**Background**

A national health purchasing body runs regional stores in which medical supplies stand in totes on high racks. Staff on order-picker trucks fetch them by hand, slowly and at height. The body is tendering for a tote-handling mast robot that drives down an aisle, fetches several totes and brings them to a packing station. It expects to call off 500 a year, at about €45,000 each.

**Goals**

- Carry eight totes on board while handling another. Each is 600 x 400 x 280 mm and weighs up to 30 kg full.
- Serve shelves from 350 to 7,400 mm above the floor, on both sides of the aisle.
- Drive at 1.6 m/s with the load low, and lift at 0.45 m/s.
- Work six hours between charges, on the stores' 48 V system.
- Keep every wheel on the floor during a pick at the top shelf.

**Constraints**

- Aisles are 1,100 mm wide between tote faces. Totes stand on solid shelves, long side into the rack, with 80 mm between neighbours and 150 mm free behind them.
- The robot turns on the spot in cross aisles of 1,800 mm and passes fire doors 5,600 mm high.
- Floors are level concrete with hollows up to 5 mm deep. Printed floor codes are in place.
- Mass with eight empty totes: at most 850 kg.
- People are kept out of running aisles. ISO 3691-4 applies.
- Store technicians replace wear parts with hand tools, and those parts must be standard catalogue items.
- The maker is a sheet-metal and light machine shop. Stamping dies are beyond the budget, and its anodising tank takes lengths up to 3 m.

# The design

**A 7.4 m shelf behind a 5.6 m door**

The door and the top shelf settle the mast between them. A fixed mast that serves 7,400 can't pass 5,600, so the mast must grow. I use one moving stage inside a fixed pair of columns. Retracted it stands 5,080. The fork's deck travels from 310 to 8,210.

Two columns cost more than one, but the totes ride behind the mast and the fork ahead of it, so a tote has to pass straight through. A single column would stand in its way or carry the fork off to one side. The moving arms are 524 wide over their rails. The stage leaves 610 between its columns and the carriage 582 between its cheeks, enough for the arms and for an energy chain at one side.

Each column is a 6063 extrusion. In the fixed ones, one section gives the roller channel, the screw ports, the rope's space and a walled cable chamber. A welded steel mast would need straightening along its tracks, and the same section in steel would weigh nearly three times as much, against a limit of 850 kg. At 500 robots a year the dies pay. The fixed columns are 4,490 long and the stage's 4,750, too long for the anodising tank, so they stay bright.

**One winch for both movements**

A second drive for the stage would add a motor, a brake and a servo drive, which the price doesn't favour. Instead each rope runs from its drum over the fixed head, under a sheave at the stage's foot, over the stage's head and down to the carriage. The carriage rises 4,270 alone, then meets rubber buffers under the stage's head and takes the stage along.

I size for a tote of 33 kg, which allows for overfilling. With about 92 kg each for the stage and for carriage and fork, the ropes hold 2.1 kN. Friction and 0.5 m/s² bring that to about 2,590 N. The 1.5 kW motor gives 4.8 N m x 60 x 0.9 / 0.1 m = 2,590 N, just enough. About 350 N of the need is friction as I estimate it; that has to be measured, and if it is more, the motor must grow. Picking up the stage at full speed asks an estimated 4,100 N for a moment, and the drive allows 4,500. The motor's brake holds 10 N m x 60 / 0.1 m = 6,000 N.

Two 4 mm ropes share the load. Either has a 10 kN terminal, 4.7 times the whole static load. A full lift of 7,900 takes 12.6 turns on a 200 drum, and three dead turns stay on. The drums are turned from 6061, one grooved left-handed and one right-handed.

The fork hangs 490 ahead of the carriage's rollers. Fork and tote together make (46 + 33) x 9.81 x 0.49 = 380 N m. Over a roller spacing of 305 that is about 620 N on each roller, and the carriage's own overhang adds to it. I use 50 mm catalogue track rollers, whose life is to be tested.

**Getting hold of a tote**

Solid shelves rule out lifting from below, and ribbed tote walls are poor ground for suction cups. So two arms pass beside the tote, fingers swing in behind it, and the arms drag it onto the fork. With its clearance, each arm takes 62 of the 80 between totes.

A tote's far end lies 550 + 600 = 1,150 from the aisle's centre. The fingers stand at 341 when home, so they need 809 of travel and have 850. At full travel the arms' noses end about 120 beyond the tote, inside the 150 that is free. A single slide with that travel would make an arm of over a metre, which couldn't turn in the aisle. Two stages of 425 on 620 rails can: the turning fork sweeps a radius of 482, inside the aisle's 550.

One 400 W motor moves both arms by toothed belts, and a second belt on each arm doubles the travel. It gives 1.27 N m x 15 x 0.86 / 23.9 mm / 2 = 340 N, and the drive limits it to 250 N continuous to spare the belts. I estimate the need at 175 N.

The fork serves left, right and the trays behind, so it turns 95 degrees each way on a crossed-roller ring. Loaded, its inertia is about 79 kg x (0.25 m)² = 5 kg m². Reaching 90 degrees/s in 0.3 s takes 26 N m. The 200 W motor could give 0.64 x 40 x 5 x 0.8 = 100 N m and is held to 50, or 60 at peak, for the belt's teeth.

The arm plates, pusher and fork base are laser-cut 6061, drilled and anodised. The fingers are 12 mm S355.

**Grip, and a tall load on a small base**

Two driven wheels on the centre line let the robot spin in its own 1,600 circle. A steered wheel at one end would swing the other end out. Four casters carry the rest. They are bolted rigidly and shimmed, because springs there would let the mast sway.

The drive wheels therefore need the springs. Each sits on a swing arm that lets it move 10 up and down. The coil gives 6.2 N/mm x 99 mm = 614 N, and the arm's levers turn that into 614 x 465 / 200 = 1,430 N at the tyre. The drive unit's own weight makes it about 1,600 N. A 5 mm hollow costs 170 N.

Each wheel has 3.2 N m x 16 x 0.94 = 48 N m continuous and 140 N m at peak. A full robot of 1,020 kg asks 1,020 N for 1 m/s², or 46 N m a wheel before drag, so starts use some of the peak.

The frame is S235 plate and tube, laser-cut or sawn, then welded. Both mast seats are milled in one set-up afterwards, since a tilt there grows with height. A 25 mm plate in the nose balances full trays.

**Trays, covers and wiring**

The eight trays stand at a pitch of 400. Tote, rung and tray take 280 + 55 + 2, which leaves 63 free. Trays are 2 mm 5052, bent, with a fold 7 high at the front that keeps totes in during a stop.

Large covers are vacuum-formed ABS. Injection tools of that size would not pay at 500 a year; only the small nylon tray corners are moulded. Forming asks for draft and rounded edges, and all the covers have them.

A 48 V, 46 Ah battery sits low at the rear. A camera between the drive wheels reads the floor codes. Four 6 mm cables climb inside a column, hang in one energy chain and pass a slip ring in the turn bearing. Small chains in the arms carry the finger cables. Motors, reducers, rolling bearings, belts, casters and sensors are catalogue items, as the tender asks.

**Putting it together**

The welded frame gets its casters, wheel drives, winch and electrics. The mast is built lying on trestles, where stage and carriage slide in from the end, and is then stood on its seats and roped. The high covers, trays and fork follow. For service, each strut's link is swung back over centre with a bar to release the wheel's spring.

**Check against the brief**

- Eight totes plus one, 30 kg: not shown yet for the trays. They are meant for 300 N each against a tote's 294, but the strength of trays, brackets and rungs has to be worked out. The winch lifts the ninth by calculation, with nothing spare for more friction; the carriage's rollers are to be tested.
- Shelves 350 to 7,400: met for height, 310 to 8,210, but missed for full totes above 310 + 4,270 = 4,580, where the stage is up and the reach limit too low. Both sides are within reach while the mast stands plumb, 850 for the 809 needed.
- Drive 1.6 m/s: met by calculation, 1.8 with the fork low. The controller holds it to 1 m/s with the fork above 1,500 and 0.2 m/s with the stage raised, which must become a standstill once the front casters are on their beam.
- Lift 0.45 m/s: 0.5 by calculation; the stage pick-up is to be tested.
- Six hours: to be tested. The battery allows 48 x 46 / 6 = 368 W on average.
- Wheels on the floor: missed where a caster stands over a hollow, and to be tested elsewhere. With the stage up I limit the reach to 160 N, which makes about 1,330 N m at the top, before the weight of the extended arms; I estimate that casters lift at 1,550. That is less than the 175 N estimated above, so full totes there are missed too. The limit must rise to 190 N, which at the 7,400 shelf makes 190 x 7.5 = 1,425 N m; whether the 125 left covers the arms and a leaning mast has to be worked out and tested, and ballast will probably be needed. The robot is lightest with no totes aboard, at 732 kg: the casters then carry 7,180 - 2 x 1,600 = 3,980 N, 0.39 m out, and lift at 1,550 N m. That takes both casters of a side together; the lighter one lifts sooner, so the split between front and rear has to be worked out too. The pull has to be measured as well, since 190 N is only 15 above my estimate.
- Aisle 1,100: met. The body is 920 wide, about 930 over flank scanner and screw heads, and the turning fork sweeps 964.
- Cross aisle 1,800: met, 1,600. Door 5,600: met, 5,080.
- Hollows of 5: met for the drive wheels' travel, missed for the casters. Being rigid, they can't follow a hollow, so one hangs free or the mast leans. Springs would let the mast sway, so the front pair must go on a rocking beam that locks at each stop before the arms reach out or the stage rises, and the robot must then stand, not creep at 0.2 m/s, until the stage is down; tipping while the beam is free has to be worked out, and so has its room, since it crosses the nose plate that balances the trays. With casters 1,182 apart, a hollow under both front ones still puts the fork 5 x 7,500 / 1,182 = 32 out of line at the top shelf, where 18 is free beside each arm. The robot must then lower the stage, correct by what the fork's camera saw and rise again, which needs a trial. One rear caster in a hollow leans the mast 5 x 7,500 / 764 = 49 sideways, more than the 41 of reach to spare, so the arms need more travel. The grip is to be tested. At a friction of 0.4 I expect no margin for 1 m/s² with full trays, so the controller must hold them to less.
- Floor codes: to be tested with the camera.
- Mass 850 kg: met by the sum of the pieces, 754 with empty totes. That leaves only 96 for ropes and cables, the rocking beam, the drum-shaft brake and any ballast; to be weighed.
- ISO 3691-4: to be assessed. Scanners and a two-channel stop circuit are in place. There is no safety catch on the carriage; I rely on the second rope and its load sensor. Neither helps if the reducer that holds both drums fails, so the drum shaft must get its own spring-applied brake, tripped by overspeed; its torque has to be worked out, from 2.1 kN x 0.1 m = 210 N m up to what the sheaves' bearings stand, and so has its room, as only 97 of the shaft lies clear between battery and tower.
- Hand-tool service with catalogue parts: met for casters and belts. The ropes can be bought with their terminals on, but threading a new one through the mast has still to be tried. The track rollers are catalogue items too, but stage or carriage must come out of the mast to change them. Missed for the drive wheels, whose tyres are cast onto our own hubs, and for the sheaves, guide pads, rope rollers, finger pivots and their bearing blocks, which we make ourselves. These must give way to catalogue parts, and the mast needs openings to take out the track rollers, and the guide pads and foot sheaves that are shut in with them. The openings must close flush, because the pads slide over them; the fits and the mast's strength there have to be worked out.
- Price: not costed. The single winch, formed covers and absence of stamping dies serve it.

None of these changes is in the model that follows yet. The drum-shaft brake, the rocking beam, the arms' longer travel and the reach limit hold up its release, and so do the service changes, since they cut into the columns and may alter their dies.

design.py (build123d, millimetres) builds the pieces and their assembly, and ends with product, the parts list, where each made piece names the folder of its shop programs. Its other words: bodies: what moves as one, the first standing still; joins: how the copies of a body hold; joints: a tree, each at 0 in the pose drawn; stops: copies that meet at the end of a range; loops: pins that close a linkage; couples: gears, screws, belts and cables; followers: pushed along until they touch; rolls: how it runs on the floor; springs: their two ends; cables: drawn only; order: each copy with the way it comes from, and how far; show: about six seconds of the product at work; along: threaded on before the wire is fixed; carries: the load of its use; yearly: how many are made in a year; spec: the ratings, loads, sizes and flows of such a product; turn: leaves its place by turning; drives: what moves each axis; tools: tool points with their payload. Part 1 of 6:

FILE: design.py
"""Tote-handling robot with a telescopic two-column mast, eight trays and a turning fork.

The origin is on the floor between the drive wheels; the fork is toward -y and the trays toward +y.
Chassis and mast pieces keep the robot's y and z, fork pieces are drawn about the turn axis, and handed pieces are drawn for +x.
"""

import math
from collections import defaultdict
from contextlib import contextmanager
from functools import cache

from build123d import *


# ---------------------------------------------------------------- chassis
HALF, SPIN_R, CLEARANCE = 460, 800, 25  # both ends are arcs of the circle in which it spins
BASE_T, WEB_T, SKIRT_T = 10, 10, 3
FLOOR = CLEARANCE + BASE_T  # top of the base plate
BASE_HALF, BASE_R = HALF - 6, SPIN_R - 6
BASE_TOOLING = [(270, -450), (150, 620)]  # a pair of holes at each end holds the plate while its edges are broken
SKIRT_TOP, SKIRT_Y = 184, (262, 306)
SCAN_NOTCH, CHARGE_WINDOW = (330, 156), (62, (42, 76))
BEAM_Y, BEAM_H, BEAM_WALL, TUBE_R = (100, 160), 100, 5, 6
BEAM_TOP = FLOOR + BEAM_H
BEAM_WAYS, BEAM_WAY_Z, BEAM_WAY_D, WAY_D = (38, 112, 140), 90, 22, 14  # cable ways
FRONT_BEAM_Y, FRONT_WAY = (-100, -50), (46, 62)  # the two beams and the spines lead the nose's load round the wheel drives
SPINE_X, SPINE_T = 66, 12
NOSE_RIB_T, NOSE_RIB_FRONT, NOSE_RIB_TOP = 15, -660, 98
WEIGHT_T, WEIGHT_HALF, WEIGHT_R, WEIGHT_Y = 25, 250, 780, (-620, -535)  # ties the nose ribs, and balances the full trays
CAMERA_HOLE, CAMERA_TURN = 88, 50  # the floor camera sees a circle of 139
TOWER_IN, TOWER_OUT, TOWER_TOP, TOWER_END, TOP_T = 297, 397, 370, 515, 15  # mid-planes of the winch towers
SEAT_DEPTH, SEAT_END = 5, 455  # both mast seats are milled into the tower tops in one set-up after welding, level within 0.1
TOP_TOOLING = [(325, 485), (370, 485)]  # two holes steady each top on the mill
FOOT_T = 20
FOOT_Z = TOWER_TOP + TOP_T
FOOT_BOLTS = [(276, 265), (276, 335), (276, 405), (428, 195), (428, 300), (428, 405), (325, 425), (370, 425)]
FOOT_DOWELS, FOOT_PILOT, FOOT_FLOAT = [(276, 300), (428, 350)], 10.2, 2  # one dowel a side: in the left foot's hole and in the right foot's slot
FOOT_BOLT_HOLE, FOOT_WASHER, FOOT_TOOLING = 14.5, 2.5, [(357, 379), (385, 230)]  # two holes hold the foot on the mill
CASTER_X, REAR_CASTER_X, CASTER_Y, CASTER_HOLES = 400, 382, (-570, 612), 25
CASTER_H, REAR_CASTER_H, CASTER_ROOM, REAR_CASTER_ROOM = 80, 104, 56, 74  # the seats' heights, and the room to swivel
FRONT_CASTER, REAR_CASTER = (CASTER_H, 60, 22, 15), (REAR_CASTER_H, 80, 30, 20)  # twin wheels: seat, diameter, width of each, trail
CASTER_PLATE_D, CASTER_PLATE_T, CASTER_WEB, CASTER_AXLE = 96, 10, 8, 15
CASTER_SHIM_T = 2  # chosen from 0.5 to 3 for each caster, so that all four bear and the mast stands plumb
BRIDGE_T, BRIDGE_OUT, BRIDGE_SPAN = 6, 451, 134  # over the front casters
SHELF_T, SHELF_Y = 10, (520, 725)  # over the rear casters

# ---------------------------------------------------------------- wheel drives
WHEEL_D, WHEEL_W, WHEEL_X, HUB_D, HUB_WEB = 180, 50, 420, 140, (5, 15)
AXLE_Z = WHEEL_D / 2
WHEEL_RATIO, FLANGE_OUT = 16, 28
FLANGE_PCD, FLANGE_SPIGOT, FLANGE_RECESS, FLANGE_PIN = 50, 63, 31.5, 6  # ISO 9409-1-50-7-M6 output flange
FLANGE_PIN_L, HUB_PIN_HOLE = 16, 5.97  # the dowel is pressed into the hub, and slips into the flange
REDUCER_L, REDUCER_PCD, REDUCER_PILOT = 100, 100, 70
ARM_X, ARM_T, PIVOT, SWING = 378, 12, (-200, 66), 2.8  # the wheel rises and falls 10
BOSS_D, BOSS_L, PIVOT_D, BUSH_D, BUSH_FLANGE, BUSH_GRIP = 36, 60, 16, 20, 3, 0.05
LUG_OFFSET = BOSS_L / 2 + BUSH_FLANGE + 0.5 + WEB_T / 2
NOSE_RIB_OUT = ARM_X - LUG_OFFSET + WEB_T / 2
ARM_STOP = (130, 94)  # a sleeved pin in a window of the arm
STRUT_Y, STRUT_Z, EYE_W, SHOULDER_L = 265, (85, 298), 19.5, 20
STRUT_X = ARM_X - ARM_T / 2 - SHOULDER_L / 2
SPRING_Z, SPRING_D, SPRING_WIRE, SPRING_COILS, SPRING_FREE = (127, 270), 44, 5, 17, 242  # 1600 N on each wheel, and 34 N less for each mm that it drops
SPRING_SEAT, SPRING_GUIDE = SPRING_D / 2 + 1, SPRING_D / 2 - SPRING_WIRE - 1  # radii
LINK_PIVOT, LINK_R, LINK_T, LINK_BAR = (258, 338), 14, 20, 8.5  # the link stands 10 degrees past centre, and is swung with a bar of 8
BUFFER_D, BUFFER_H, TOP_BUFFER_D, TOP_BUFFER_H = 20, 25, 30, 55
LANDING_D = 30  # polyurethane, 1100 N/mm each: the stage sinks 1 at rest and 4 in a landing at full speed

# servo flanges: width, spigot, bolt circle, screw, shaft
SERVO_110, SERVO_80, SERVO_60 = (110, 95, 130, 8, 19), (80, 70, 90, 6, 19), (60, 50, 70, 5, 14)
WINCH_MOTOR_L, WHEEL_MOTOR_L, TURN_MOTOR_L, REACH_MOTOR_L, MOTOR_FLANGE_T = 230, 190, 140, 170, 8

# ---------------------------------------------------------------- winch
WINCH_Y, WINCH_Z, WINCH_RATIO, WINCH_BOX_L = 435, 255, 60, 90
WINCH_WHEEL_D, WINCH_WHEEL_Z, WINCH_INPUT_D, WINCH_CASE_R = 160, (-60, -20), 80, (90, 76)  # the reducer's output wheel, its input, and its case round each
WINCH_OFFSET = (WINCH_WHEEL_D + WINCH_INPUT_D) / 2
ROPE_D, DRUM_PITCH_D, DRUM_FLANGE_D, DRUM_X, DRUM_FLANGE_T = 4, 200, 218, (306, 390), 4
SHAFT_D, SHAFT_END, KEY_L, WINCH_KEY_L, REACH_KEY_L = 30, 431, 45, 70, 20
WINCH_KEY, REACH_KEY = (8, 4), (5, 3)  # DIN 6885: width, depth in the shaft
DRUM_KEY_X, WINCH_KEY_X, DRUM_HUB, KEY_SCREW_WAY, KEY_GRIP = 333, 247, 54, 60, 0.03
DRUM_KEYWAY = [(-4, 0), (4, 0), (4, SHAFT_D / 2 + 3.3), (-4, SHAFT_D / 2 + 3.3)]
ROPE_LAY, DEAD_TURNS, DRUM_TURNS = 4.2, 3, 17  # the helical groove takes 12.6 working turns and the dead ones
DRUM_GROOVE, DRUM_GROOVE_DEPTH, DRUM_RELIEF = (1.9, 80), 1.2, (4.5, 0.5)  # the groove's floor and angle; the relief at each flange: width, depth under the groove
ROPE_ROLLER, ROPE_ROLLER_GAP, ROPE_ROLLER_ANGLES, ROPE_ROLLER_PIN = (30, 72, 10.3), 0.4, (225, 270), 120  # diameter, length, bore; 3.2 over the crests, they keep slack turns in the groove
ROPE_ROLLER_NECK, ROPE_ROLLER_SPAN = 14, TOWER_OUT - TOWER_IN - WEB_T - 1  # the necks pass the drum's flanges and end at the towers
ROPE_ANCHOR, ROPE_SOCKET, ROPE_SCREWS_Y, ROPE_SCREW_L = 10.5, 45, (-62, -76), 10
WINCH_BOLTS = [(WINCH_Y + y, z) for y in (-94, 94) for z in (150, 320)]
FLANGE_UNIT_HOLES = 85  # KFL006

# ---------------------------------------------------------------- mast
MAST_IN, MAST_OUT, MAST_FRONT, MAST_BACK = 315, 402, 80, 390
COLUMN_Z = (FOOT_Z + FOOT_T, 4895)  # too long for the anodising tank: columns and strips stay bright
POCKET_Y, STRIP_Y, STRIP_T = (212, 290), (86, 290), 2
STRIP_ROOM = 3.5  # under the head plate: the lengths of column and strip together scatter by 3
STRIP_SCREW = (245, COLUMN_Z[0] + 25)  # holds the strip at its foot, behind the side panel
COLUMN_PORTS = [(381, 171), (347, 300), (388, 300), (388, 379), (326, 379)]  # M10 screw ports
HEAD_PORTS = COLUMN_PORTS[:4]
CABLE_DROP, CABLE_CHAMBER, MAST_WAY = (329, 307), ((319, 339), (294, 322)), 20  # a wall parts the cables in the column from the rope
CHAMBER_WALL, CHAMBER_BEVEL = 3, 9  # the rope slants past the chamber's bevelled corner on its way from drum to head
ROLLER_D, ROLLER_PLAY, TRACK_DEPTH = 50, 1, 26  # precision extrusions to EN 12020-2
TRACK_LIP = (3.5, 6.5, 8)  # from and to, off the stage's face, and width: the stage's pads bear both ways
STAGE_TRACK_Y, LIFT_TRACK_Y = 131, 120
STAGE_IN, STAGE_OUT, STAGE_Y, STAGE_Z = 305, 365, (90, 205), (170, 4920)
STAGE_PORTS = [(343, 101), (321, 192)]  # M8 screw ports
STAGE_ROLLERS, STAGE_PADS = (505, 1130), (445, 1190)  # the upper pad is also the stage's stop
PAD, PAD_SCREWS, PAD_SEAT, PAD_BORE = (48, 60, 19), (-15, 15), 9, 11  # acetal side guides: width, length, and thickness, milled within 0.05 for a slot of 19.5
PAD_SLEEVE, PAD_SLEEVE_GRIP = 9, 0.08  # steel sleeves take the screws' preload off the plastic
PAD_SPACER_W, PAD_SPACER_T, SHIM_T = 28, 6, 0.8  # shims under the pads set the side play
HEAD_PAD = (207, COLUMN_Z[1] - 40)  # a pad in the top of each fixed column guides the stage's outer face
RUNG_ACCESS = 16  # for the driver, behind the cover strip
ROPE_X, ROPE_FRONT, SHEAVE_D, SHEAVE_W, SHEAVE_GAP, CHEEK_T = 347, 68, 100, 23, 26, 5
SHEAVE_Y = [ROPE_FRONT + SHEAVE_D * (k + 0.5) for k in range(3)]  # stage head, stage foot, fixed head
FOOT_SHEAVE_Z, SHEAVE_RISE, PIN_D = 480, 75, 12
ROPE_GROOVE, BEARING_D, BEARING_W, BEARING_GRIP, CIRCLIP_GROOVE = 2.2, 32, 14, 0.02, (33.7, 1.3)  # bearing 4201, circlip DIN 472
SHEAVE_RIM, SHEAVE_FLOAT = SHEAVE_D / 2 + 4, 1
GUARD_PIN_D, GUARD_PIN_GAP, HEAD_GUARDS, FOOT_GUARDS = 8, 1, (40, 140), (225, 280)  # pins close over each rim keep the rope in; angles from +y
PIN_PLAY, PIN_TIP = 0.6, 3.5  # end play across welded lugs
# pins: diameter, grip, head, groove and thickness of the DIN 6799 clip
PIVOT_PIN, SHEAVE_PIN = (PIVOT_D, 2 * LUG_OFFSET + NOSE_RIB_T + PIN_PLAY, 22, 12, 1.3), (PIN_D, SHEAVE_GAP + 2 * CHEEK_T + PIN_PLAY, 18, 9, 1.1)
CAP_W, CAP_L, CAP_H, CAP_WALL, COVER_T, HEAD_T = 87, 152, 160, 3, 2, 10
FIXED_CAP, STAGE_CAP = (MAST_IN, 240), (290, 52)  # inner front corner of each cap
CAP_SCREWS = (30, 122)
HEAD_BEAM, HEAD_BEAM_AT = (120, 200, 3), (322, 4955)
BAND_H, BAND_T, BAND_APEX = 55, 3, 164
TOP_BUFFER_AT, STAGE_BUFFER_X, LOW_BUFFER_AT, REST_BUFFER_AT = (320, 68), 379, (308, 129), (275, 130)
TIE_T, TIE_Y, TIE_PAD = 10, (88, 116), 262
TIE_WEB_Y, TIE_WEB_H, TIE_WEB_HALF = (100, 108), 70, 326  # makes a beam of the tie
RUNG_Y, RUNG_W, RUNG_H, BARE_RUNGS = 235, 50, 55, (3820, 4300, 4760)
RUNG_PORTS = [(9, -46), (41, -9)]  # from the rung's top front edge
CHAIN_X, CHAIN_Y, CHAIN_D, CHAIN_BEND_Z, CHAIN_TOP, CHAIN_END = -279, (100, 220), 20, 330, 4560, 480
MAST_CABLE_D = 6  # four of them; the chain bends them to ten diameters
TROUGH, TROUGH_Z, TROUGH_SCREW = (25, 40, 1.5), (CHAIN_BEND_Z, CHAIN_TOP - 10), -5  # guides the chain's fixed run; its screws go into the rungs
ANCHOR_T, ANCHOR_HOLES, ANCHOR_WAY = 20, (24, 44), 18
MAST_SENSOR, HOME_SENSOR, SENSOR_WAY, LIGHT_WAY = (223, 3805), (180, 250), (305, 215), (492, 52)
SENSOR_GAP, MAST_SENSOR_TIP = 4, MAST_IN + 5.5  # half of the inductive sensors' range
MAGNET, MAGNET_X = (10, 4.5), 331  # on the stage tie, for the switch at the top of the stroke

# ---------------------------------------------------------------- trays
TRAYS, TRAY_PITCH, TRAY_LOWEST = 8, 400, 640
TRAY_Z = [TRAY_LOWEST + TRAY_PITCH * k for k in range(TRAYS)]
TRAY_T, TRAY_HALF, TRAY_Y, RIM_H, LIP_H, RIM_START, RIM_GAP = 2, 215, (120, 768), 40, 35, 190, 25
RIDGE_H, RIDGE_DROP, RIDGE_SLOPES = 7, 3, (20, 25)  # a fold across the front leads the tote in, and keeps it there in a stop
RUNG_Z = [z - TRAY_T for z in TRAY_Z] + list(BARE_RUNGS)
BRACKET_T, BRACKET_END, BRACKET_SCREW_X, RIM_SCREWS = 3, 710, 239, [(330, 16), (680, 16)]
BRACKET_BEND = 2 * BRACKET_T  # inside radius of both tabs
BRACKET_SCREWS = (12, -43)  # into the rung's top and back
CORNER_BOSS = 10
TOTE, TOTE_Y = (400, 600, 280), 465

# ---------------------------------------------------------------- carriage and fork
TURN_Y, TURN_RANGE = -370, 95
CARRIAGE_Z, CARRIAGE_BACK, CHEEK_X, CHEEK_PLATE_T, CHEEK_TOP, STRIKER_TOP = (158, 170), 84, 297, 12, 620, 595
CHEEK_THROAT = (26, 204)  # the corner over each cheek's toe, in which the fork's ears turn
LIFT_ROLLERS, LIFT_PADS = (285, 590), (345, 530)
LIFT_ROLLERS_AT = [(LIFT_TRACK_Y + ROLLER_PLAY / 2, LIFT_ROLLERS[0]), (LIFT_TRACK_Y - ROLLER_PLAY / 2, LIFT_ROLLERS[1])]  # each stands at the flank that it bears on, so that the fork hangs level
BAR, BAR_Y, RIB_X, RIB_FRONT = (60, 30, 4), 44, 100, -235
BAR_INLET, BAR_OUTLET = (-276, 55), 18  # the mast cables run inside the bar
ROPE_LUG_Z, LUG_T, GUSSET_T, STRIKER_T = 345, 10, 8, 20
ROPE_SENSOR, ROPE_SENSOR_STUD = (25, 35), (-28, 20)  # reports a slack, broken or overloaded rope; its stud levels the carriage
HEIGHT_SENSOR_AT = (40, -176)  # looks down through the carriage plate at the deck plate, never nearer than 80
HEIGHT_SENSOR_AIM, WEDGE_L, WEDGE_T, LENS_HOLE = 1.5, 78, 2, 20  # a wedge aims it forward, so that from the top its spot lies near the middle of the deck plate
CARRIAGE_SWITCH, SWITCH_LUG_W, SWITCH_LUG_T = (240, 220), 32, 8  # the lower limit: it sees the stage tie's web in the last 20 of the descent
SLIP_RING, SLIP_RING_PCD, SLIP_RING_WAY, SLIP_ROTOR = (56, 45), 44, 30, (20, 60)  # diameter and height of each
RING = (90, 210, 25, 112, 187)  # crossed-roller ring: bore, outside, height, inner and outer bolt circles
BIG_TEETH, SMALL_TEETH, BELT_PITCH, BELT_T, BELT_W = 150, 30, 5, 2, 15  # HTD 5M
HTD_ROOT, HTD_DEPTH, HTD_FLANK, HTD_TIP = 1.6, 2.16, 6, 0.5  # groove of ISO 13050 H5M
HTD_3M = (3, 0.95, 1.28)  # the doubling belts' pitch, and the radius and depth of their groove (ISO 13050 H3M)
HUB_SPIGOT = 6
BIG_R, SMALL_R = (n * BELT_PITCH / math.tau - 0.57 for n in (BIG_TEETH, SMALL_TEETH))
PULLEY_BORE, PULLEY_NECK, HUB_BORE = 156, 230, 72  # the slip ring stands inside
PULLEY_H, PULLEY_FLOOR, TURN_BELT_Z, TURN_CENTRES, TURN_RATIO = 22.5, 5, 185, 202, 40  # a belt of 900
KEEPER_T, KEEPER_HALF, KEEPER_BACK, KEEPER_SCREWS = 20, 30, 133, [(-20, 126), (20, 126)]  # holds six teeth of each end of the turn belt in the fixed pulley
BELT_GUARD_T, BELT_GUARD_Z, BELT_GUARD_OFF, BELT_GUARD_RUN, BELT_GUARD_SCREWS = 1.5, 172, 41, (-18, 150), (30, 110)  # along the belt, from the small pulley
PEG_R, PEG_D, PEG_HOLE, LOCK_R, PEG_L = 146, 10, 9.97, 165, 40  # dowels are pressed into holes reamed under size
FORK_Z, FORK_FRONT = (212, 222), 335
FORK_EDGE = [(0, -350), (250, -316), (328, -235), (328, 318)]
KERB_T, KERB_TOP, KERB_SCREWS = 2, 256, (-190, 50, 290)
ANTENNA_AT, ANTENNA_H = (368, -290), 108
SHROUD_Z, SHROUD_HALF, SHROUD_APEX, SHROUD_FACET, SHROUD_MOUTH = (250, 520), 340, -365, [(255, -328), (340, -240)], 280
SHROUD_SHOULDER = (42, 55)  # a bevel along each side's top: width and height
SHROUD_WINDOW, SHROUD_SCREWS, SHROUD_WALL = (262, -292), (-215, 20, 200), 3.5
WALL = 3  # of the formed covers
DECK_Z, DECK_HALF, DECK_T, DECK_FEET = 310, 205, 1.5, (-180, 20, 220)  # the fork's own tray
DECK_RAMP = (30, 10)  # run and drop
INNER_X, INNER_T, MIDDLE_X, MIDDLE_T, FIXED_X, FIXED_T = 224, 8, 248, 8, 272, 8  # mid-planes of an arm's plates
ARM_Z, REACH, REACH_RATIO = (365, 482), 850, 15
RAIL_Y, RAIL_L, RAIL_Z = 24, 620, 455  # size 15 miniature rails, back to back; they run 11 or more past the slides' travel
MIDDLE_NOTCH = (240, 434)  # servo and thrust blocks pass under the middle plate's nose, however far a tote spreads the arms
RAIL_HOLES = range(-280, 240, 120)  # every third hole is used
SLIDE_L, SLIDE_HOLES, OUTER_SLIDES, INNER_SLIDES = 42, (20, 25), (175, 302), (-248, -125)
BUMPER, BUMPER_AXIS = 12, (7, -6)  # polyurethane, 370 N/mm each, struck end on: an overrun at full speed squeezes them by 4 at most
STOP_L, STOP_H, STOP_Z, STOP_SCREWS, DOG_T, BUMPER_BLOCK_T = 32, 26, 415, [(-8, 5), (8, 5)], 15, 12
OUTER_STOP_Y, INNER_STOP_Y = -167, 218  # a block with two bumpers on each face of the middle plate runs between two dogs
ARM_CHAIN_H, ARM_CHAIN_W, ARM_CHAIN_R, ARM_CHAIN_OFF = 8, 10, 25, 7  # two energy chains in each arm bend the finger's flat cable to 12 thicknesses
ARM_CHAIN_END, ARM_CABLE_WAY = (20, 2), ((15, 385), (45, 385), 8)  # an end bracket's length and floor; the slot between the two chains
ARM_TROUGH_L, ARM_TROUGH_T, ARM_TROUGH_LEG, ARM_TROUGH_LIP, ARM_TROUGH_SPARE, ARM_TROUGH_SCREWS = 246, 1, 13, 6, 5, [(-80, -8), (80, -8)]
REACH_SHAFT, REACH_SHAFT_D, REACH_SHAFT_END, REACH_IDLER_Y, REACH_BOX_X = (-250, 260), 15, 298, 285, -100
TAIL_Y, TAIL_SCREWS, IDLER_D, IDLERS_Y, DOUBLING_Z, DOUBLING_W = -195, 24, 20, (-262, 312), 489, 9
SLEEVE_L, SLEEVE_HEAD, ECCENTRIC = 13.5, 3, 1  # turning an idler's sleeve tensions its belt
INNER_CLAMP_Y, OUTER_CLAMP_Y, CLAMP_L, CLAMP_W, CLAMP_HOLES, CLAMP_T, CLAMP_PLATE_T = -225, 270, 30, 32, 11, 8, 4
PUSHER_Y, PUSHER_T, PUSHER_SCREWS = -274, 8, (390, 470)
FINGER_AT, FINGER_L, FINGER_T, FINGER_HUB, FINGER_TIP = (235.5, 341, 398), 110, 12, 10, 5
FLARE_AT, FLARE_L, FLARE_ANGLE, FLARE_R = 42, 38, 20, 40  # the arms' noses open outward, ahead of the fingers
THRUST_T, FINGER_FLOAT, THRUST_SCREWS = 12, 0.2, (-13, 13)  # each finger turns on its own pivot in two blocks, and the servo gives only torque
FINGER_PIVOT_D, FINGER_GRIP, JOURNAL_PLAY, TONGUE = 10, 0.03, 0.04, (3, 5)  # the servo's tongue: width and length
SERVO_Y = -20
SERVO_SCREWS = [(SERVO_Y - 33, -19), (SERVO_Y - 8, -19)]
ANGLE_BOX, ANGLE_HOLES = (31, 38, 61), 23  # right-angle reducers: half width, half height, centre to motor face
REACH_SENSOR, SENSOR_L = (TAIL_Y, 320), 40  # its head stands free of metal between the arm trough and the belt foot
FORK_WAYS = [(y, REACH_SHAFT[1]) for y in (-150, 252)]  # cables cross between the two runs of the belts

# ---------------------------------------------------------------- covers
NOSE_TOP, NOSE_END, NOSE_DRAFT = 104, -110, 3
WELL_HALF, WELL_FRONT, WELL_R, WELL_Z, DECK_PLATE_T = 250, -640, 120, 73, 1.5
WELL_SCREWS = [(205, -150), (205, -520)]
HUMP_TOP, HUMP_END, HUMP_SCREWS, GUARD_X, GUARD_R, GUARD_Z = 150, 118, (-38, 70), 350, 105, 93
PANEL_IN, PANEL_TOP, PANEL_END, PANEL_KNEE, ARCH_R, ARCH_Z = 404, 455, 620, 187, 80, 85
PANEL_SCREWS = [(165, 75), (165, 335), (490, 335), (215, 160)]
LID_Z, LID_T, HOOD_FRONT, HOOD_SCREWS, LID_POST = 440, 2, 520, [(-250, 533), (0, 533), (250, 533)], (276, 480)
HOOD_TOP = LID_Z + LID_T + WALL
POST_L = 55
SCANNER_AT, SCANNER_EARS, REAR_SCANNER_Y = (-392, -570), 48, 735
# the fork hides the left flank from the front scanner; a small one watches it through a slot in the skirt
FLANK_AT, FLANK_W, FLANK_H, FLANK_BACK, FLANK_WINDOW, FLANK_EARS, FLANK_SLOT = (474, 84), 60, 80, 4, (50, 66), [(-38, 12), (38, 12)], (303, 635)
NOSE_RELIEF = ((-625, -385), 10)  # in the lower edge of each side, at the caster: from and to, and height
NOSE_BUTTON, HOOD_BUTTON, SWITCH_HOLE = (280, -668), (300, 610), 22.5
LIGHT_Z, LIGHT_L, SIDE_LIGHT_Y, SIDE_LIGHT_Z = (72, 90), 490, (485, 630), (30, 46)
SIDE_LIGHT_LEAD = (494, 40)

# ---------------------------------------------------------------- electrics
BULKHEAD_Y, BULKHEAD_HALF, BULKHEAD_T, BULKHEAD_SCREWS = 122, 256, 2, (-200, 0, 200)
PANEL_Y, PANEL_T, PANEL_SIZE, PANEL_MOUNTS = 132, 5, ((-240, 240), (150, 428)), [(x, z) for x in (-228, 228) for z in (162, 416)]
BATTERY, BATTERY_Y, BATTERY_BOLTS = (390, 188, 295), 594, [(x, y) for x in (-210, 210) for y in (560, 660)]
CHARGE_Y, CHARGE_EARS, PAD_X = 772, 82, 32
EAR = 8  # a unit's screws stand this far beyond its body
# units: width, length between the ears, height
UNITS = {"Servo drive": (40, 140, 100), "Computer": (160, 110, 55), "Safety controller": (45, 100, 110), "Converter": (100, 56, 38), "Contactor": (50, 50, 62),
         "Main fuse": (26, 56, 30), "Branch fuse": (20, 44, 24), "Brake resistor": (60, 160, 30), "Fork drive": (100, 65, 30), "Floor camera": (50, 88, 42), "Height sensor": (30, 50, 26), "Fork camera": (30, 90, 40), "Distance sensor": (24, 24, 36), "Radio": (80, 56, 26)}
PANEL_UNITS = [("Servo drive", -195, 335), ("Servo drive", -145, 335), ("Servo drive", -95, 335), ("Computer", 30, 350), ("Safety controller", 165, 350),
               ("Converter", -160, 200), ("Contactor", -75, 200), ("Main fuse", -30, 200), ("Branch fuse", -2, 200), ("Branch fuse", 24, 200)]
POWER_BOARD, POWER_BOARD_AT, FORK_BOARD, FORK_BOARD_AT, BOARD_T, BOARD_INSET, BOARD_POST = (140, 90), (115, 215), (110, 120), (110, 130), 1.6, 5, 8
FORK_UNITS = [("Fork drive", -120, 70, 0), ("Fork drive", -120, 185, 0), ("Fork camera", 0, 312, 90), ("Distance sensor", 110, 312, 90), ("Radio", 130, 0, 0)]
RESISTOR_AT = (-150, 330)
# where the cables land on the boards
POWER_PLUGS = {"supply": (-50, -34), "key": (-20, -34), "nose light": (10, -34), "right light": (30, -34), "left light": (50, -34), "computer": (-40, 34), "safety": (-12, 34), "drives": (16, 34), "fork": (44, 34)}
FORK_PLUGS = {"supply": (-46, 0), "stop": (-30, -52), "radio": (-10, -52), "turn sensor": (10, -52), "reach sensor": (30, -52), "left finger": (34, 52), "right finger": (14, 52), "distance": (-6, 52),
              "camera": (-28, 52)}

STAGE_RANGE = COLUMN_Z[1] - BUFFER_H - STAGE_PADS[1] - PAD[1] / 2  # 3650
FREE_LIFT = STAGE_Z[1] - TOP_BUFFER_H - STRIKER_TOP  # 4270
OVERRUN = 20  # from the controller's upper limit to the stage's end buffers

# ================================================================ drawing aids
X, Y, Z = Vector(1, 0, 0), Vector(0, 1, 0), Vector(0, 0, 1)
SIDES, CUT, KEEP, VIA = (-1, 1), Mode.SUBTRACT, Mode.INTERSECT, "via"
CLEAR = {3: 3.4, 4: 4.5, 5: 5.5, 6: 6.6, 8: 9, 10: 11, 12: 13.5}
PITCH = {3: 0.5, 4: 0.7, 5: 0.8, 6: 1, 8: 1.25, 10: 1.5, 12: 1.75}
CLINCH_HOLE = {4: 5.4, 5: 6.4}
TAP_DRILL = {3: 2.5, 4: 3.3, 5: 4.2, 6: 5, 8: 6.8, 10: 8.5, 12: 10.2}


def about(middle, width):
    return middle - width / 2, middle + width / 2


def grid(us, vs):
    return [(u, v) for u in us for v in vs]


def paired(spots):
    """Each spot and its mirror image across u = 0."""
    return [(s * u, v) for s in SIDES for u, v in spots]


def circle_of(d, count, start=0.0):
    return [(d / 2 * math.cos(a := math.radians(start + 360 * k / count)), d / 2 * math.sin(a)) for k in range(count)]


def polar(r, angles, centre=(0, 0)):
    return [(centre[0] + r * math.cos(math.radians(a)), centre[1] + r * math.sin(math.radians(a))) for a in angles]


def whole(half):
    """An outline that is symmetric about u = 0, from its half."""
    other = [(VIA, -p[1], p[2]) if p[0] == VIA else (-p[0], *p[1:]) for p in half[::-1] if p[p[0] == VIA]]
    return [*half, *other]


def rectangle(us, vs, r=0):
    return [(us[0], vs[0], r), (us[1], vs[0], r), (us[1], vs[1], r), (us[0], vs[1], r)]


def chord(radius, u):
    return math.sqrt(radius**2 - u**2)


def figure(points):
    """A closed sketch. A corner is (u, v) or (u, v, radius); (VIA, u, v) between two corners makes that side an arc."""
    path, beside_arcs = [], []
    for before, p, after in zip(points[-1:] + points, points, points[1:] + points[:1]):
        if p[0] == VIA:
            path.append((Vector(p[1:]), True))
        elif len(p) == 2 or not p[2] or VIA in (before[0], after[0]):
            path.append((Vector(p[:2]), False))
            beside_arcs += [p] if len(p) == 3 and p[2] else []
        else:
            at, r = Vector(p[:2]), p[2]
            u, v = ((Vector(q[:2]) - at).normalized() for q in (before, after))
            half = math.radians(u.get_angle(v)) / 2
            path += [(at + u * r / math.tan(half), False), (at + (u + v).normalized() * (r / math.sin(half) - r), True), (at + v * r / math.tan(half), False)]
    with BuildSketch() as sketch:
        with BuildLine():
            for (a, a_via), (b, b_via), (c, _) in zip(path, path[1:] + path[:1], path[2:] + path[:2]):
                if b_via:
                    ThreePointArc(a, b, c)
                elif not a_via and (b - a).length > 1e-6:
                    Line(a, b)
        make_face()
        for u, v, r in beside_arcs:
            fillet(sketch.vertices().sort_by_distance((u, v, 0))[0], r)
    return sketch.face()


def across(axis, at):
    """The sketch plane square to an axis; its u and v are the other two of x, y, z."""
    return {"X": Plane.YZ.offset(at), "Y": Plane.XZ.offset(-at), "Z": Plane.XY.offset(at)}[axis]


def prism(axis, span, faces, mode=Mode.ADD):
    lo, hi = sorted(span)
    extrude([across(axis, lo) * face for face in faces], hi - lo, dir={"X": X, "Y": Y, "Z": Z}[axis], mode=mode)


def slab(axis, span, *outlines, mode=Mode.ADD):
    prism(axis, span, [figure(points) for points in outlines], mode)


def block(xs, ys, zs, mode=Mode.ADD):
    slab("Z", zs, rectangle(xs, ys), mode=mode)


def rod(axis, span, d, spots=((0, 0),), mode=Mode.ADD):
    prism(axis, span, [Face(Wire.make_circle(d / 2, Plane((*spot, 0)))) for spot in spots], mode)


def bore(axis, span, d, spots=((0, 0),)):
    rod(axis, span, d, spots, CUT)


def turned(profile, places=(Location(),), mode=Mode.ADD):
    """Revolves (radius, z) points about z, at each place."""
    add([place * Solid.revolve(Plane.XZ * figure(profile), 360, Axis.Z) for place in places], mode=mode)


def pose(at, up=Z, x=None):
    return Location(Plane(at, x_dir=x, z_dir=up) if x else Plane(at, z_dir=up))


def tap(d, depth, mouths, out):
    """Blind tapped holes whose mouths face 'out'; the drill goes three pitches deeper."""
    core, end = TAP_DRILL[d] / 2, depth + 3 * PITCH[d]
    turned([(0, 0), (d / 2, 0), (d / 2, -depth), (core, -depth), (core, -end), (0, -end - 0.6 * core)], [pose(m, out) for m in mouths], CUT)


def countersink(d, depth, mouths, out):
    """Through holes for ISO 10642 heads."""
    head, hole = 1.12 * d + 0.1, CLEAR[d] / 2
    turned([(0, 0), (head, 0), (hole, hole - head), (hole, -depth), (0, -depth)], [pose(m, out) for m in mouths], CUT)


def folded(line, t, r):
    """The section of sheet t thick that follows a centre line, with inside radius r at each bend."""
    line = [Vector(p) for p in line]
    normals = [Z.cross(b - a).normalized() for a, b in zip(line, line[1:])]
    flanks = []
    for side in SIDES:
        flank = []
        for p, m, n in zip(line, normals[:1] + normals, normals + normals[-1:]):
            at, turn = p + (m + n) * (side * t / 2 / (1 + m.dot(n))), m.cross(n).Z
            flank.append((at.X, at.Y, 0 if abs(turn) < 1e-9 else r if turn * side > 0 else r + t))
        flanks += flank[::side]
    return flanks


def slot(a, b, r):
    """The outline round two circles of radius r."""
    a, b = Vector(a), Vector(b)
    return belt_line(a, r, b, r)


def belt_line(a, ra, b, rb):
    """The outline that a belt takes round two wheels."""
    a, b = Vector(a), Vector(b)
    u, lean = (b - a).normalized(), (ra - rb) / (b - a).length
    left, right = (u * lean + Z.cross(u) * (s * math.sqrt(1 - lean**2)) for s in (1, -1))
    spot = lambda v: (v.X, v.Y)
    return [spot(a + left * ra), spot(b + left * rb), (VIA, *spot(b + u * rb)), spot(b + right * rb), spot(a + right * ra), (VIA, *spot(a - u * ra))]


def shrunk(outline, inset):
    face = figure(outline)
    face = Face(face.outer_wire().offset_2d(-inset)) if inset else face
    return face if face.normal_at().Z > 0 else -face


def mound(outline, plane, height, draft, edge, inset):
    """A forming shape: an outline drawn up from a plane with draft and a rounded top edge, 'inset' inside the cover's outer face."""
    with BuildPart() as p:
        extrude(plane * shrunk(outline, inset), height - inset, taper=draft)
        fillet(p.faces().sort_by(Axis(plane.origin, plane.z_dir))[-1].edges(), edge - inset)
    return p.part


def handed(part, side):
    if side > 0:
        return part
    with BuildPart() as p:
        add(part)
        mirror(about=Plane.YZ, mode=Mode.REPLACE)
    return p.part


def track(y):
    """The two flanks of a roller channel."""
    return about(y, ROLLER_D + ROLLER_PLAY)


def board_holes(size, at=(0, 0)):
    return grid(*(about(c, s - 2 * BOARD_INSET) for c, s in zip(at, size)))


def ears(name, at, turn=0):
    reach = UNITS[name][1] / 2 + EAR
    return [(at[0] + s * reach, at[1]) if turn else (at[0], at[1] + s * reach) for s in SIDES]


def shifted(spots, at):
    return [(at[0] + u, at[1] + v) for u, v in spots]


def stop_screws(ys, up):
    """Dogs and bumper blocks stand upright (1) in an arm's inner gap, and upside down (-1) in its outer gap."""
    return [(y + u, STOP_Z + up * v) for y in ys for u, v in STOP_SCREWS]


def slide_holes(ys, z):
    return [spot for y in ys for spot in grid(about(y, SLIDE_HOLES[0]), about(z, SLIDE_HOLES[1]))]


RAIL_SCREWS = {face: [(RAIL_Y + face * y, RAIL_Z) for y in RAIL_HOLES] for face in SIDES}  # 1 is the outer face, and -1 the inner
OUTER_DOGS = (OUTER_STOP_Y - STOP_L - BUMPER, OUTER_STOP_Y + STOP_L + BUMPER + REACH / 2)
INNER_DOGS = (INNER_STOP_Y - STOP_L - BUMPER - REACH / 2, INNER_STOP_Y + STOP_L + BUMPER)
# the centre of each arm chain's bend: the outer one hangs under the middle plate's bumper block, and the inner one ends on the inner plate's rear dog
OUTER_BEND = (OUTER_STOP_Y - STOP_L / 2, STOP_Z - (STOP_H + ARM_CHAIN_H) / 2 - ARM_CHAIN_R)
INNER_BEND = (INNER_DOGS[0] - STOP_L / 2, STOP_Z + (STOP_H + ARM_CHAIN_H) / 2 - ARM_CHAIN_R)
OUTER_TROUGH, INNER_TROUGH = ((y - ARM_TROUGH_SPARE + ARM_TROUGH_L / 2, z - ARM_CHAIN_R - ARM_CHAIN_H / 2) for y, z in (OUTER_BEND, INNER_BEND))
OUTER_CHAIN_X, INNER_CHAIN_X = FIXED_X - FIXED_T / 2 - ARM_CHAIN_OFF, MIDDLE_X - MIDDLE_T / 2 - ARM_CHAIN_OFF
ARM_CHAIN_SEAT, ARM_TROUGH_END = INNER_CHAIN_X - INNER_X - INNER_T / 2, (ARM_TROUGH_L - ARM_CHAIN_END[0]) / 2 - ARM_TROUGH_SPARE
LINK_WAY = (Vector(STRUT_Y, STRUT_Z[1]) - Vector(LINK_PIVOT)).normalized()
LINK_STOP = tuple(Vector(LINK_PIVOT) + LINK_WAY * 32 + Z.cross(LINK_WAY) * (LINK_R + PEG_D / 2))[:2]
PEG_ANGLE = math.radians(TURN_RANGE) + 2 * math.asin((PEG_D + BUFFER_D) / 4 / PEG_R)
FORK_PEGS = paired([(PEG_R * math.sin(PEG_ANGLE), PEG_R * math.cos(PEG_ANGLE))])
RING_INNER_HOLES, RING_OUTER_HOLES = circle_of(RING[3], 6), circle_of(RING[4], 6)
REACH_BOX_HOLES = grid(about(REACH_BOX_X, 2 * ANGLE_HOLES), about(REACH_SHAFT[0], 2 * ANGLE_HOLES))
TURN_BOX_HOLES = grid(about(0, 2 * ANGLE_HOLES), about(-TURN_CENTRES, 2 * ANGLE_HOLES))
FIXED_FEET, REACH_SENSOR_TIP = (-215, 20, 255), MIDDLE_X + MIDDLE_T / 2 + SENSOR_GAP
TURN_SENSOR_TIP = CARRIAGE_Z[1] + BUFFER_H + SENSOR_GAP  # over the steel core of the turn stop
TAIL_Z = REACH_SHAFT[1] + SMALL_R + BELT_T + CLAMP_T
CASTER_SCREWS = grid((-CASTER_HOLES, CASTER_HOLES), (-CASTER_HOLES, CASTER_HOLES))
REAR_CASTER_SCREWS = shifted(CASTER_SCREWS, (REAR_CASTER_X, CASTER_Y[1]))
FLANK_X = TOWER_OUT + WEB_T / 2 + FLANK_BACK + FLANK_W / 2
CAMERA_PLACE = Rot(0, 0, CAMERA_TURN)
CAMERA_POSTS = [tuple((CAMERA_PLACE * Pos(*spot)).position)[:2] for spot in ears("Floor camera", (0, 0))]
FLANGE_DOWEL, *FLANGE_SCREWS = circle_of(FLANGE_PCD, 8)
ROPE_ROLLERS = polar((DRUM_PITCH_D + ROPE_D + ROPE_ROLLER[0]) / 2 + ROPE_ROLLER_GAP, ROPE_ROLLER_ANGLES, (WINCH_Y, WINCH_Z))
GUARD_PIN_R = SHEAVE_RIM + GUARD_PIN_GAP + GUARD_PIN_D / 2
SLIP_RING_SCREWS, SLIP_RING_ARM = circle_of(SLIP_RING_PCD, 3, 90), (0, -(HUB_BORE + RING[0]) / 4)


# ================================================================ frame: one steel weldment
def make_base_plate():
    waist, notch, inside = TOWER_OUT + WEB_T / 2, ARM_X - 20, CASTER_X - CASTER_ROOM
    (a, b), rear, tail = about(CASTER_Y[0], 2 * CASTER_ROOM), CASTER_Y[1] - REAR_CASTER_ROOM, REAR_CASTER_X - REAR_CASTER_ROOM
    with BuildPart() as p:
        through = (CLEARANCE, FLOOR)
        slab("Z", through, whole([(VIA, 0, -BASE_R), (BASE_HALF, -chord(BASE_R, BASE_HALF)), (BASE_HALF, a, 3), (inside + 2, a, 30), (inside + 2, b, 30), (BASE_HALF, b, 3),
                                  (BASE_HALF, -118, 5), (waist, -118, 5), (waist, -98, 5), (notch, -98, 8), (notch, 98, 8), (waist, 98, 5), (waist, SKIRT_Y[0], 5), (BASE_HALF, SKIRT_Y[0]),
                                  (BASE_HALF, rear), (tail, rear, 50), (tail, chord(BASE_R, tail)), (VIA, 0, BASE_R)]))
        bore("Z", through, CAMERA_HOLE)
        bore("Z", through, CLEAR[6], paired(BASE_TOOLING))
        bore("Z", through, 8, BATTERY_BOLTS)
        bore("Z", through, 5, paired(WELL_SCREWS + [(SCANNER_EARS, REAR_SCANNER_Y), (CHARGE_EARS, CHARGE_Y)]) + CAMERA_POSTS)
        bore("Z", through, 4, ears("Brake resistor", RESISTOR_AT, 90))
    return p.part


def beam_tube(half, ys, ways):
    slab("X", (-half, half), rectangle(ys, (FLOOR, BEAM_TOP), TUBE_R))
    slab("X", (-half, half), rectangle((ys[0] + BEAM_WALL, ys[1] - BEAM_WALL), (FLOOR + BEAM_WALL, BEAM_TOP - BEAM_WALL), TUBE_R - BEAM_WALL), mode=CUT)
    bore("Y", ys, BEAM_WAY_D, paired(ways))


def make_cross_beam():
    with BuildPart() as p:
        beam_tube(TOWER_IN - WEB_T / 2, BEAM_Y, grid(BEAM_WAYS, [BEAM_WAY_Z]))
        top = (BEAM_TOP - BEAM_WALL, BEAM_TOP)
        bore("Z", top, 8, paired([REST_BUFFER_AT]))
        bore("Z", top, 5, [(x, BEAM_Y[0] + 11) for x in BULKHEAD_SCREWS])
    return p.part


def make_front_beam():
    with BuildPart() as p:
        beam_tube(NOSE_RIB_OUT - NOSE_RIB_T, FRONT_BEAM_Y, [FRONT_WAY])
    return p.part


def make_spine():
    top, front, back = HUMP_TOP - WALL, FRONT_BEAM_Y[1], BEAM_Y[0]
    with BuildPart() as p:
        slab("X", about(0, SPINE_T), [(front, FLOOR), (back, FLOOR), (back, BEAM_TOP - 8), (back - 16, top, 4), (front, top, 4)])
        tap(4, 10, [(0, y, top) for y in HUMP_SCREWS], Z)
    return p.part


def make_inner_tower():
    end, tail = WINCH_BOLTS[-1][0] + 18, REAR_CASTER_H + SHELF_T + 5
    with BuildPart() as p:
        through = about(0, WEB_T)
        slab("X", through, [(60, FLOOR), (SHELF_Y[1], FLOOR), (SHELF_Y[1], tail, 4), (end + 80, tail, 30), (end, 170, 30), (end, TOWER_TOP, 10), (248, TOWER_TOP), (248, BEAM_TOP + 10, 20), (92, BEAM_TOP + 10, 10)])
        slab("X", through, rectangle((272, 322), (170, 330), 15), mode=CUT)  # cable way
        bore("X", through, 50, [(WINCH_Y, WINCH_Z)])
        bore("X", through, 10, WINCH_BOLTS)
        bore("X", through, 24, [(STRUT_Y, STRUT_Z[0])])  # for the driver
        bore("X", through, WAY_D, [LIGHT_WAY])
        bore("X", through, FOOT_PILOT, ROPE_ROLLERS)
    return p.part


def make_outer_tower():
    toe = CASTER_Y[1] - REAR_CASTER_ROOM
    with BuildPart() as p:
        through = about(0, WEB_T)
        slab("X", through, [(104, FLOOR), (toe, FLOOR), (toe, REAR_CASTER_H), (TOWER_END, REAR_CASTER_H, 4), (TOWER_END, TOWER_TOP), (124, TOWER_TOP), (124, 140, 6), (104, 140, 6)])
        bore("X", through, 50, [(WINCH_Y, WINCH_Z)])
        bore("X", through, 10, [(y, WINCH_Z) for y in about(WINCH_Y, FLANGE_UNIT_HOLES)])
        slab("X", through, slot(*[(WINCH_Y + y, WINCH_Z) for y in ROPE_SCREWS_Y], 5), mode=CUT)  # for the key of the rope's set screws
        bore("X", through, CLEAR[10], [LINK_PIVOT])
        bore("X", through, PEG_HOLE, [LINK_STOP])
        bore("X", through, 12, [HOME_SENSOR])
        bore("X", through, WAY_D, [SENSOR_WAY, LIGHT_WAY])
        bore("X", through, PEG_HOLE, ROPE_ROLLERS)
        bore("X", through, 10, [ARM_STOP])
        bore("X", through, 5, PANEL_SCREWS + shifted(FLANK_EARS, FLANK_AT))
    return p.part


def mast_seat(end):
    """The outline that tower top and column foot share: it leaves the stage its way past."""
    return [(260, 244, 5), (STAGE_OUT + 4, 244, 4), (STAGE_OUT + 4, 124, 4), (MAST_OUT, 124, 4), (MAST_OUT, 172, 8), (446, 172, 8), (446, 440, 8), (MAST_OUT, 440), (MAST_OUT, end), (260, end, 5)]

def rope_way(through):
    slab("Z", through, slot((325, WINCH_Y - DRUM_PITCH_D / 2), (384, WINCH_Y - DRUM_PITCH_D / 2), 10), mode=CUT)  # the rope walks along the drum


def make_tower_top(side):
    """Both are cut from the same blank; the milled seat makes them a pair."""
    with BuildPart() as p:
        through = (-TOP_T / 2, TOP_T / 2 + SEAT_DEPTH)
        slab("Z", through, mast_seat(TOWER_END))
        block((0, HALF), (0, SEAT_END), (TOP_T / 2, through[1]), CUT)
        bore("Z", through, CLEAR[6], TOP_TOOLING)
        rope_way(through)
        bore("Z", through, PEG_HOLE, FOOT_DOWELS)
        bore("Z", through, 18, COLUMN_PORTS[2:])  # room for the heads under the foot
        slab("Z", through, slot(COLUMN_PORTS[0], (STAGE_OUT, COLUMN_PORTS[0][1]), 9), slot(COLUMN_PORTS[1], CABLE_DROP, 9), mode=CUT)
        bore("Z", through, 12, FOOT_BOLTS)
        bore("Z", through, 5, [LID_POST])
    return handed(p.part, side)


def make_nose_rib():
    (front, back), low = FRONT_BEAM_Y, CASTER_H + BRIDGE_T
    with BuildPart() as p:
        through = about(0, NOSE_RIB_T)
        slab("X", through, [(NOSE_RIB_FRONT, FLOOR), (back, FLOOR), (back, BEAM_TOP, TUBE_R), (front, BEAM_TOP, TUBE_R), (front, NOSE_RIB_TOP, 8), (-400, NOSE_RIB_TOP, 40), (-450, low, 40), (NOSE_RIB_FRONT, low, 12)])
        bore("X", through, PIVOT_D, [PIVOT])
    return p.part


def make_counterweight():
    rib, (front, back) = NOSE_RIB_OUT - NOSE_RIB_T, WEIGHT_Y
    with BuildPart() as p:
        slab("Z", (FLOOR, FLOOR + WEIGHT_T), whole([(VIA, 0, -WEIGHT_R), (WEIGHT_HALF, -chord(WEIGHT_R, WEIGHT_HALF), 10), (WEIGHT_HALF, front, 15), (rib, front), (rib, back)]))
    return p.part


def make_pivot_lug():
    with BuildPart() as p:
        slab("X", about(0, WEB_T), [(PIVOT[0] - 45, FLOOR), (PIVOT[0] + 45, FLOOR), (PIVOT[0] + 22, 94, 12), (PIVOT[0] - 22, 94, 12)])
        bore("X", about(0, WEB_T), PIVOT_D, [PIVOT])
    return p.part


def make_caster_bridge():
    leg, top = (BRIDGE_SPAN - BRIDGE_T) / 2, CASTER_H + BRIDGE_T / 2
    with BuildPart() as p:
        slab("X", (NOSE_RIB_OUT - CASTER_X, BRIDGE_OUT - CASTER_X), folded([(-leg, FLOOR), (-leg, top), (leg, top), (leg, FLOOR)], BRIDGE_T, 8))
        bore("Z", about(top, BRIDGE_T), CLEAR[8], CASTER_SCREWS)
        bore("Z", about(top, BRIDGE_T), 5, grid([-SCANNER_AT[0] - CASTER_X], (-SCANNER_EARS, SCANNER_EARS)))
    return p.part


def make_caster_shelf():
    inner = TOWER_IN + WEB_T / 2
    with BuildPart() as p:
        through = about(0, SHELF_T)
        slab("Z", through, [(inner, SHELF_Y[0]), (BASE_HALF, SHELF_Y[0]), (BASE_HALF, chord(BASE_R, BASE_HALF)), (VIA, CASTER_X, chord(BASE_R, CASTER_X)), (inner, chord(BASE_R, inner))])
        bore("Z", through, CLEAR[8], REAR_CASTER_SCREWS)
    return p.part


def make_caster_shim():
    with BuildPart() as p:
        slab("Z", (0, CASTER_SHIM_T), rectangle(*[about(0, 2 * CASTER_HOLES + 26)] * 2, 13))
        bore("Z", (0, CASTER_SHIM_T), CLEAR[8], CASTER_SCREWS)
    return p.part


def make_side_skirt(slotted=False):
    with BuildPart() as p:
        end = chord(BASE_R + SKIRT_T, BASE_HALF)
        slab("X", about(0, SKIRT_T), [(SKIRT_Y[0], CLEARANCE), (end, CLEARANCE), (end, SKIRT_TOP), (SKIRT_Y[1], SKIRT_TOP), (SKIRT_Y[0], FLOOR)])
        bore("X", about(0, SKIRT_T), 7, [SIDE_LIGHT_LEAD])
        if slotted:
            y, z = FLANK_AT
            slab("X", about(0, SKIRT_T), rectangle(about(y, 2 * FLANK_EARS[1][0] + 20), (z - 4, z + FLANK_H + 4), 5), mode=CUT)
            slab("X", about(0, SKIRT_T), rectangle(FLANK_SLOT, (z + FLANK_WINDOW[0] - 1, z + FLANK_WINDOW[1] + 1), 4), mode=CUT)
    return p.part


def make_rear_skirt():
    half = math.degrees(math.asin(BASE_HALF / (BASE_R + SKIRT_T)))

    def sector(angle, zs, mode):
        section = Plane.YZ.rotated((0, 0, -angle)) * figure(rectangle((BASE_R, BASE_R + SKIRT_T), zs))
        revolve(section, Axis.Z, 2 * angle, mode=mode)

    with BuildPart() as p:
        sector(half, (CLEARANCE, SKIRT_TOP), Mode.ADD)
        sector(math.degrees(SCAN_NOTCH[0] / BASE_R), (SCAN_NOTCH[1], SKIRT_TOP), CUT)
        sector(math.degrees(CHARGE_WINDOW[0] / BASE_R), CHARGE_WINDOW[1], CUT)
    return p.part


def make_corner_deck():
    middle = (PANEL_IN + BASE_HALF) / 2
    with BuildPart() as p:
        slab("Z", about(0, SKIRT_T), [(PANEL_IN, SKIRT_Y[1]), (BASE_HALF, SKIRT_Y[1]), (BASE_HALF, chord(BASE_R, BASE_HALF)), (VIA, middle, chord(BASE_R, middle)), (PANEL_IN, chord(BASE_R, PANEL_IN))])
        slab("Z", about(0, SKIRT_T), *[slot((x, y), (PANEL_IN - 10, y), 7.5) for x, y in REAR_CASTER_SCREWS[2:]], mode=CUT)  # for the driver
    return p.part


# ================================================================ wheel suspension
def make_swing_arm():
    travel = (ARM_STOP[0] - PIVOT[0]) * math.sin(math.radians(SWING))
    with BuildPart() as p:
        through = about(0, ARM_T)
        slab("X", through, [(PIVOT[0] - 28, 40, 20), (-100, 50, 60), (-50, 42, 20), (50, 42, 20), (100, 57, 20), (165, 57, 20), (STRUT_Y + 20, 66, 16), (STRUT_Y + 20, 104, 16),
                            (165, 132, 20), (100, 126, 20), (50, 138, 20), (-50, 138, 20), (-100, 94, 30), (PIVOT[0] - 28, 94, 20)])
        bore("X", through, BOSS_D + 0.3, [PIVOT])
        bore("X", through, REDUCER_PILOT, [(0, AXLE_Z)])
        bore("X", through, CLEAR[8], [(y, AXLE_Z + z) for y, z in circle_of(REDUCER_PCD, 4, 45)])
        slab("X", through, rectangle(about(ARM_STOP[0], BUFFER_D + 10), about(ARM_STOP[1], BUFFER_D + 2 * travel), 8), mode=CUT)
        bore("X", through, 10, [(STRUT_Y, STRUT_Z[0])])
    return p.part


def make_pivot_boss():
    r, R, h = BUSH_D / 2, BOSS_D / 2, BOSS_L / 2
    with BuildPart() as p:
        turned([(r + 0.5, -h), (R - 0.5, -h), (R, 0.5 - h), (R, h - 0.5), (R - 0.5, h), (r + 0.5, h), (r, h - 0.5), (r, 0.5 - h)])
    return p.part


def clip_pin(d, grip, head, groove, clip_t):
    """A headed pin with an E-clip groove (DIN 6799) at 'grip' under its head."""
    r, end = d / 2 - 0.02, -grip - clip_t - PIN_TIP
    with BuildPart() as p:
        turned([(0, 3), (head / 2 - 0.5, 3), (head / 2, 2.5), (head / 2, 0), (r, 0), (r, -grip), (groove / 2, -grip), (groove / 2, -grip - clip_t - 0.1), (r, -grip - clip_t - 0.1), (r, end + 1), (r - 1, end), (0, end)])
    return p.part


def make_pivot_pin():
    return clip_pin(*PIVOT_PIN)


def make_wheel_hub():
    R, r, seat, eye, web = HUB_D / 2, HUB_D / 2 - 10, FLANGE_SPIGOT / 2, FLANGE_RECESS / 2, HUB_WEB
    with BuildPart() as p:
        turned([(eye, web[0]), (seat, web[0]), (seat, 0.5), (seat + 0.5, 0), (R - 1, 0), (R, 1), (R, WHEEL_W - 1), (R - 1, WHEEL_W), (r + 0.5, WHEEL_W), (r, WHEEL_W - 0.5), (r, web[1]), (eye, web[1])])
        bore("Z", web, CLEAR[6], FLANGE_SCREWS)
        bore("Z", web, HUB_PIN_HOLE, [FLANGE_DOWEL])
    return p.part


def make_strut_link():
    with BuildPart() as p:
        slab("X", about(0, LINK_T), slot(LINK_PIVOT, (STRUT_Y, STRUT_Z[1]), LINK_R))
        bore("X", about(0, LINK_T), 10, [LINK_PIVOT, (STRUT_Y, STRUT_Z[1])])
        middle = (Vector(LINK_PIVOT) + Vector(STRUT_Y, STRUT_Z[1])) / 2
        turned(rectangle((0, LINK_BAR / 2), (-LINK_R, LINK_R)), [pose((0, middle.X, middle.Y), (0, LINK_WAY.Y, -LINK_WAY.X))], CUT)
    return p.part


# ================================================================ winch
def keyed_shaft(d, end, key_w, key_depth, keys):
    """A shaft along x with DIN 6885 keyways (P9) toward +y; keys are (middle, length)."""
    r, half = d / 2, (key_w - KEY_GRIP) / 2
    with BuildPart() as p:
        turned([(0, -end), (r - 1, -end), (r, 1 - end), (r, end - 1), (r - 1, end), (0, end)], [pose((0, 0, 0), X)])
        slab("Y", (r - key_depth, r), *[slot((x + half - n / 2, 0), (x - half + n / 2, 0), half) for x, n in keys], mode=CUT)
    return p.part


WINCH_KEYS = [(-DRUM_KEY_X, KEY_L), (WINCH_KEY_X, WINCH_KEY_L), (DRUM_KEY_X, KEY_L)]
REACH_KEYS = [(x, REACH_KEY_L) for x in (-MIDDLE_X, REACH_BOX_X, MIDDLE_X)]


def make_winch_shaft():
    return keyed_shaft(SHAFT_D, SHAFT_END, *WINCH_KEY, WINCH_KEYS)


ROPE_THREAD = ROPE_ANCHOR + ROPE_D / 2 + ROPE_SCREW_L + 2
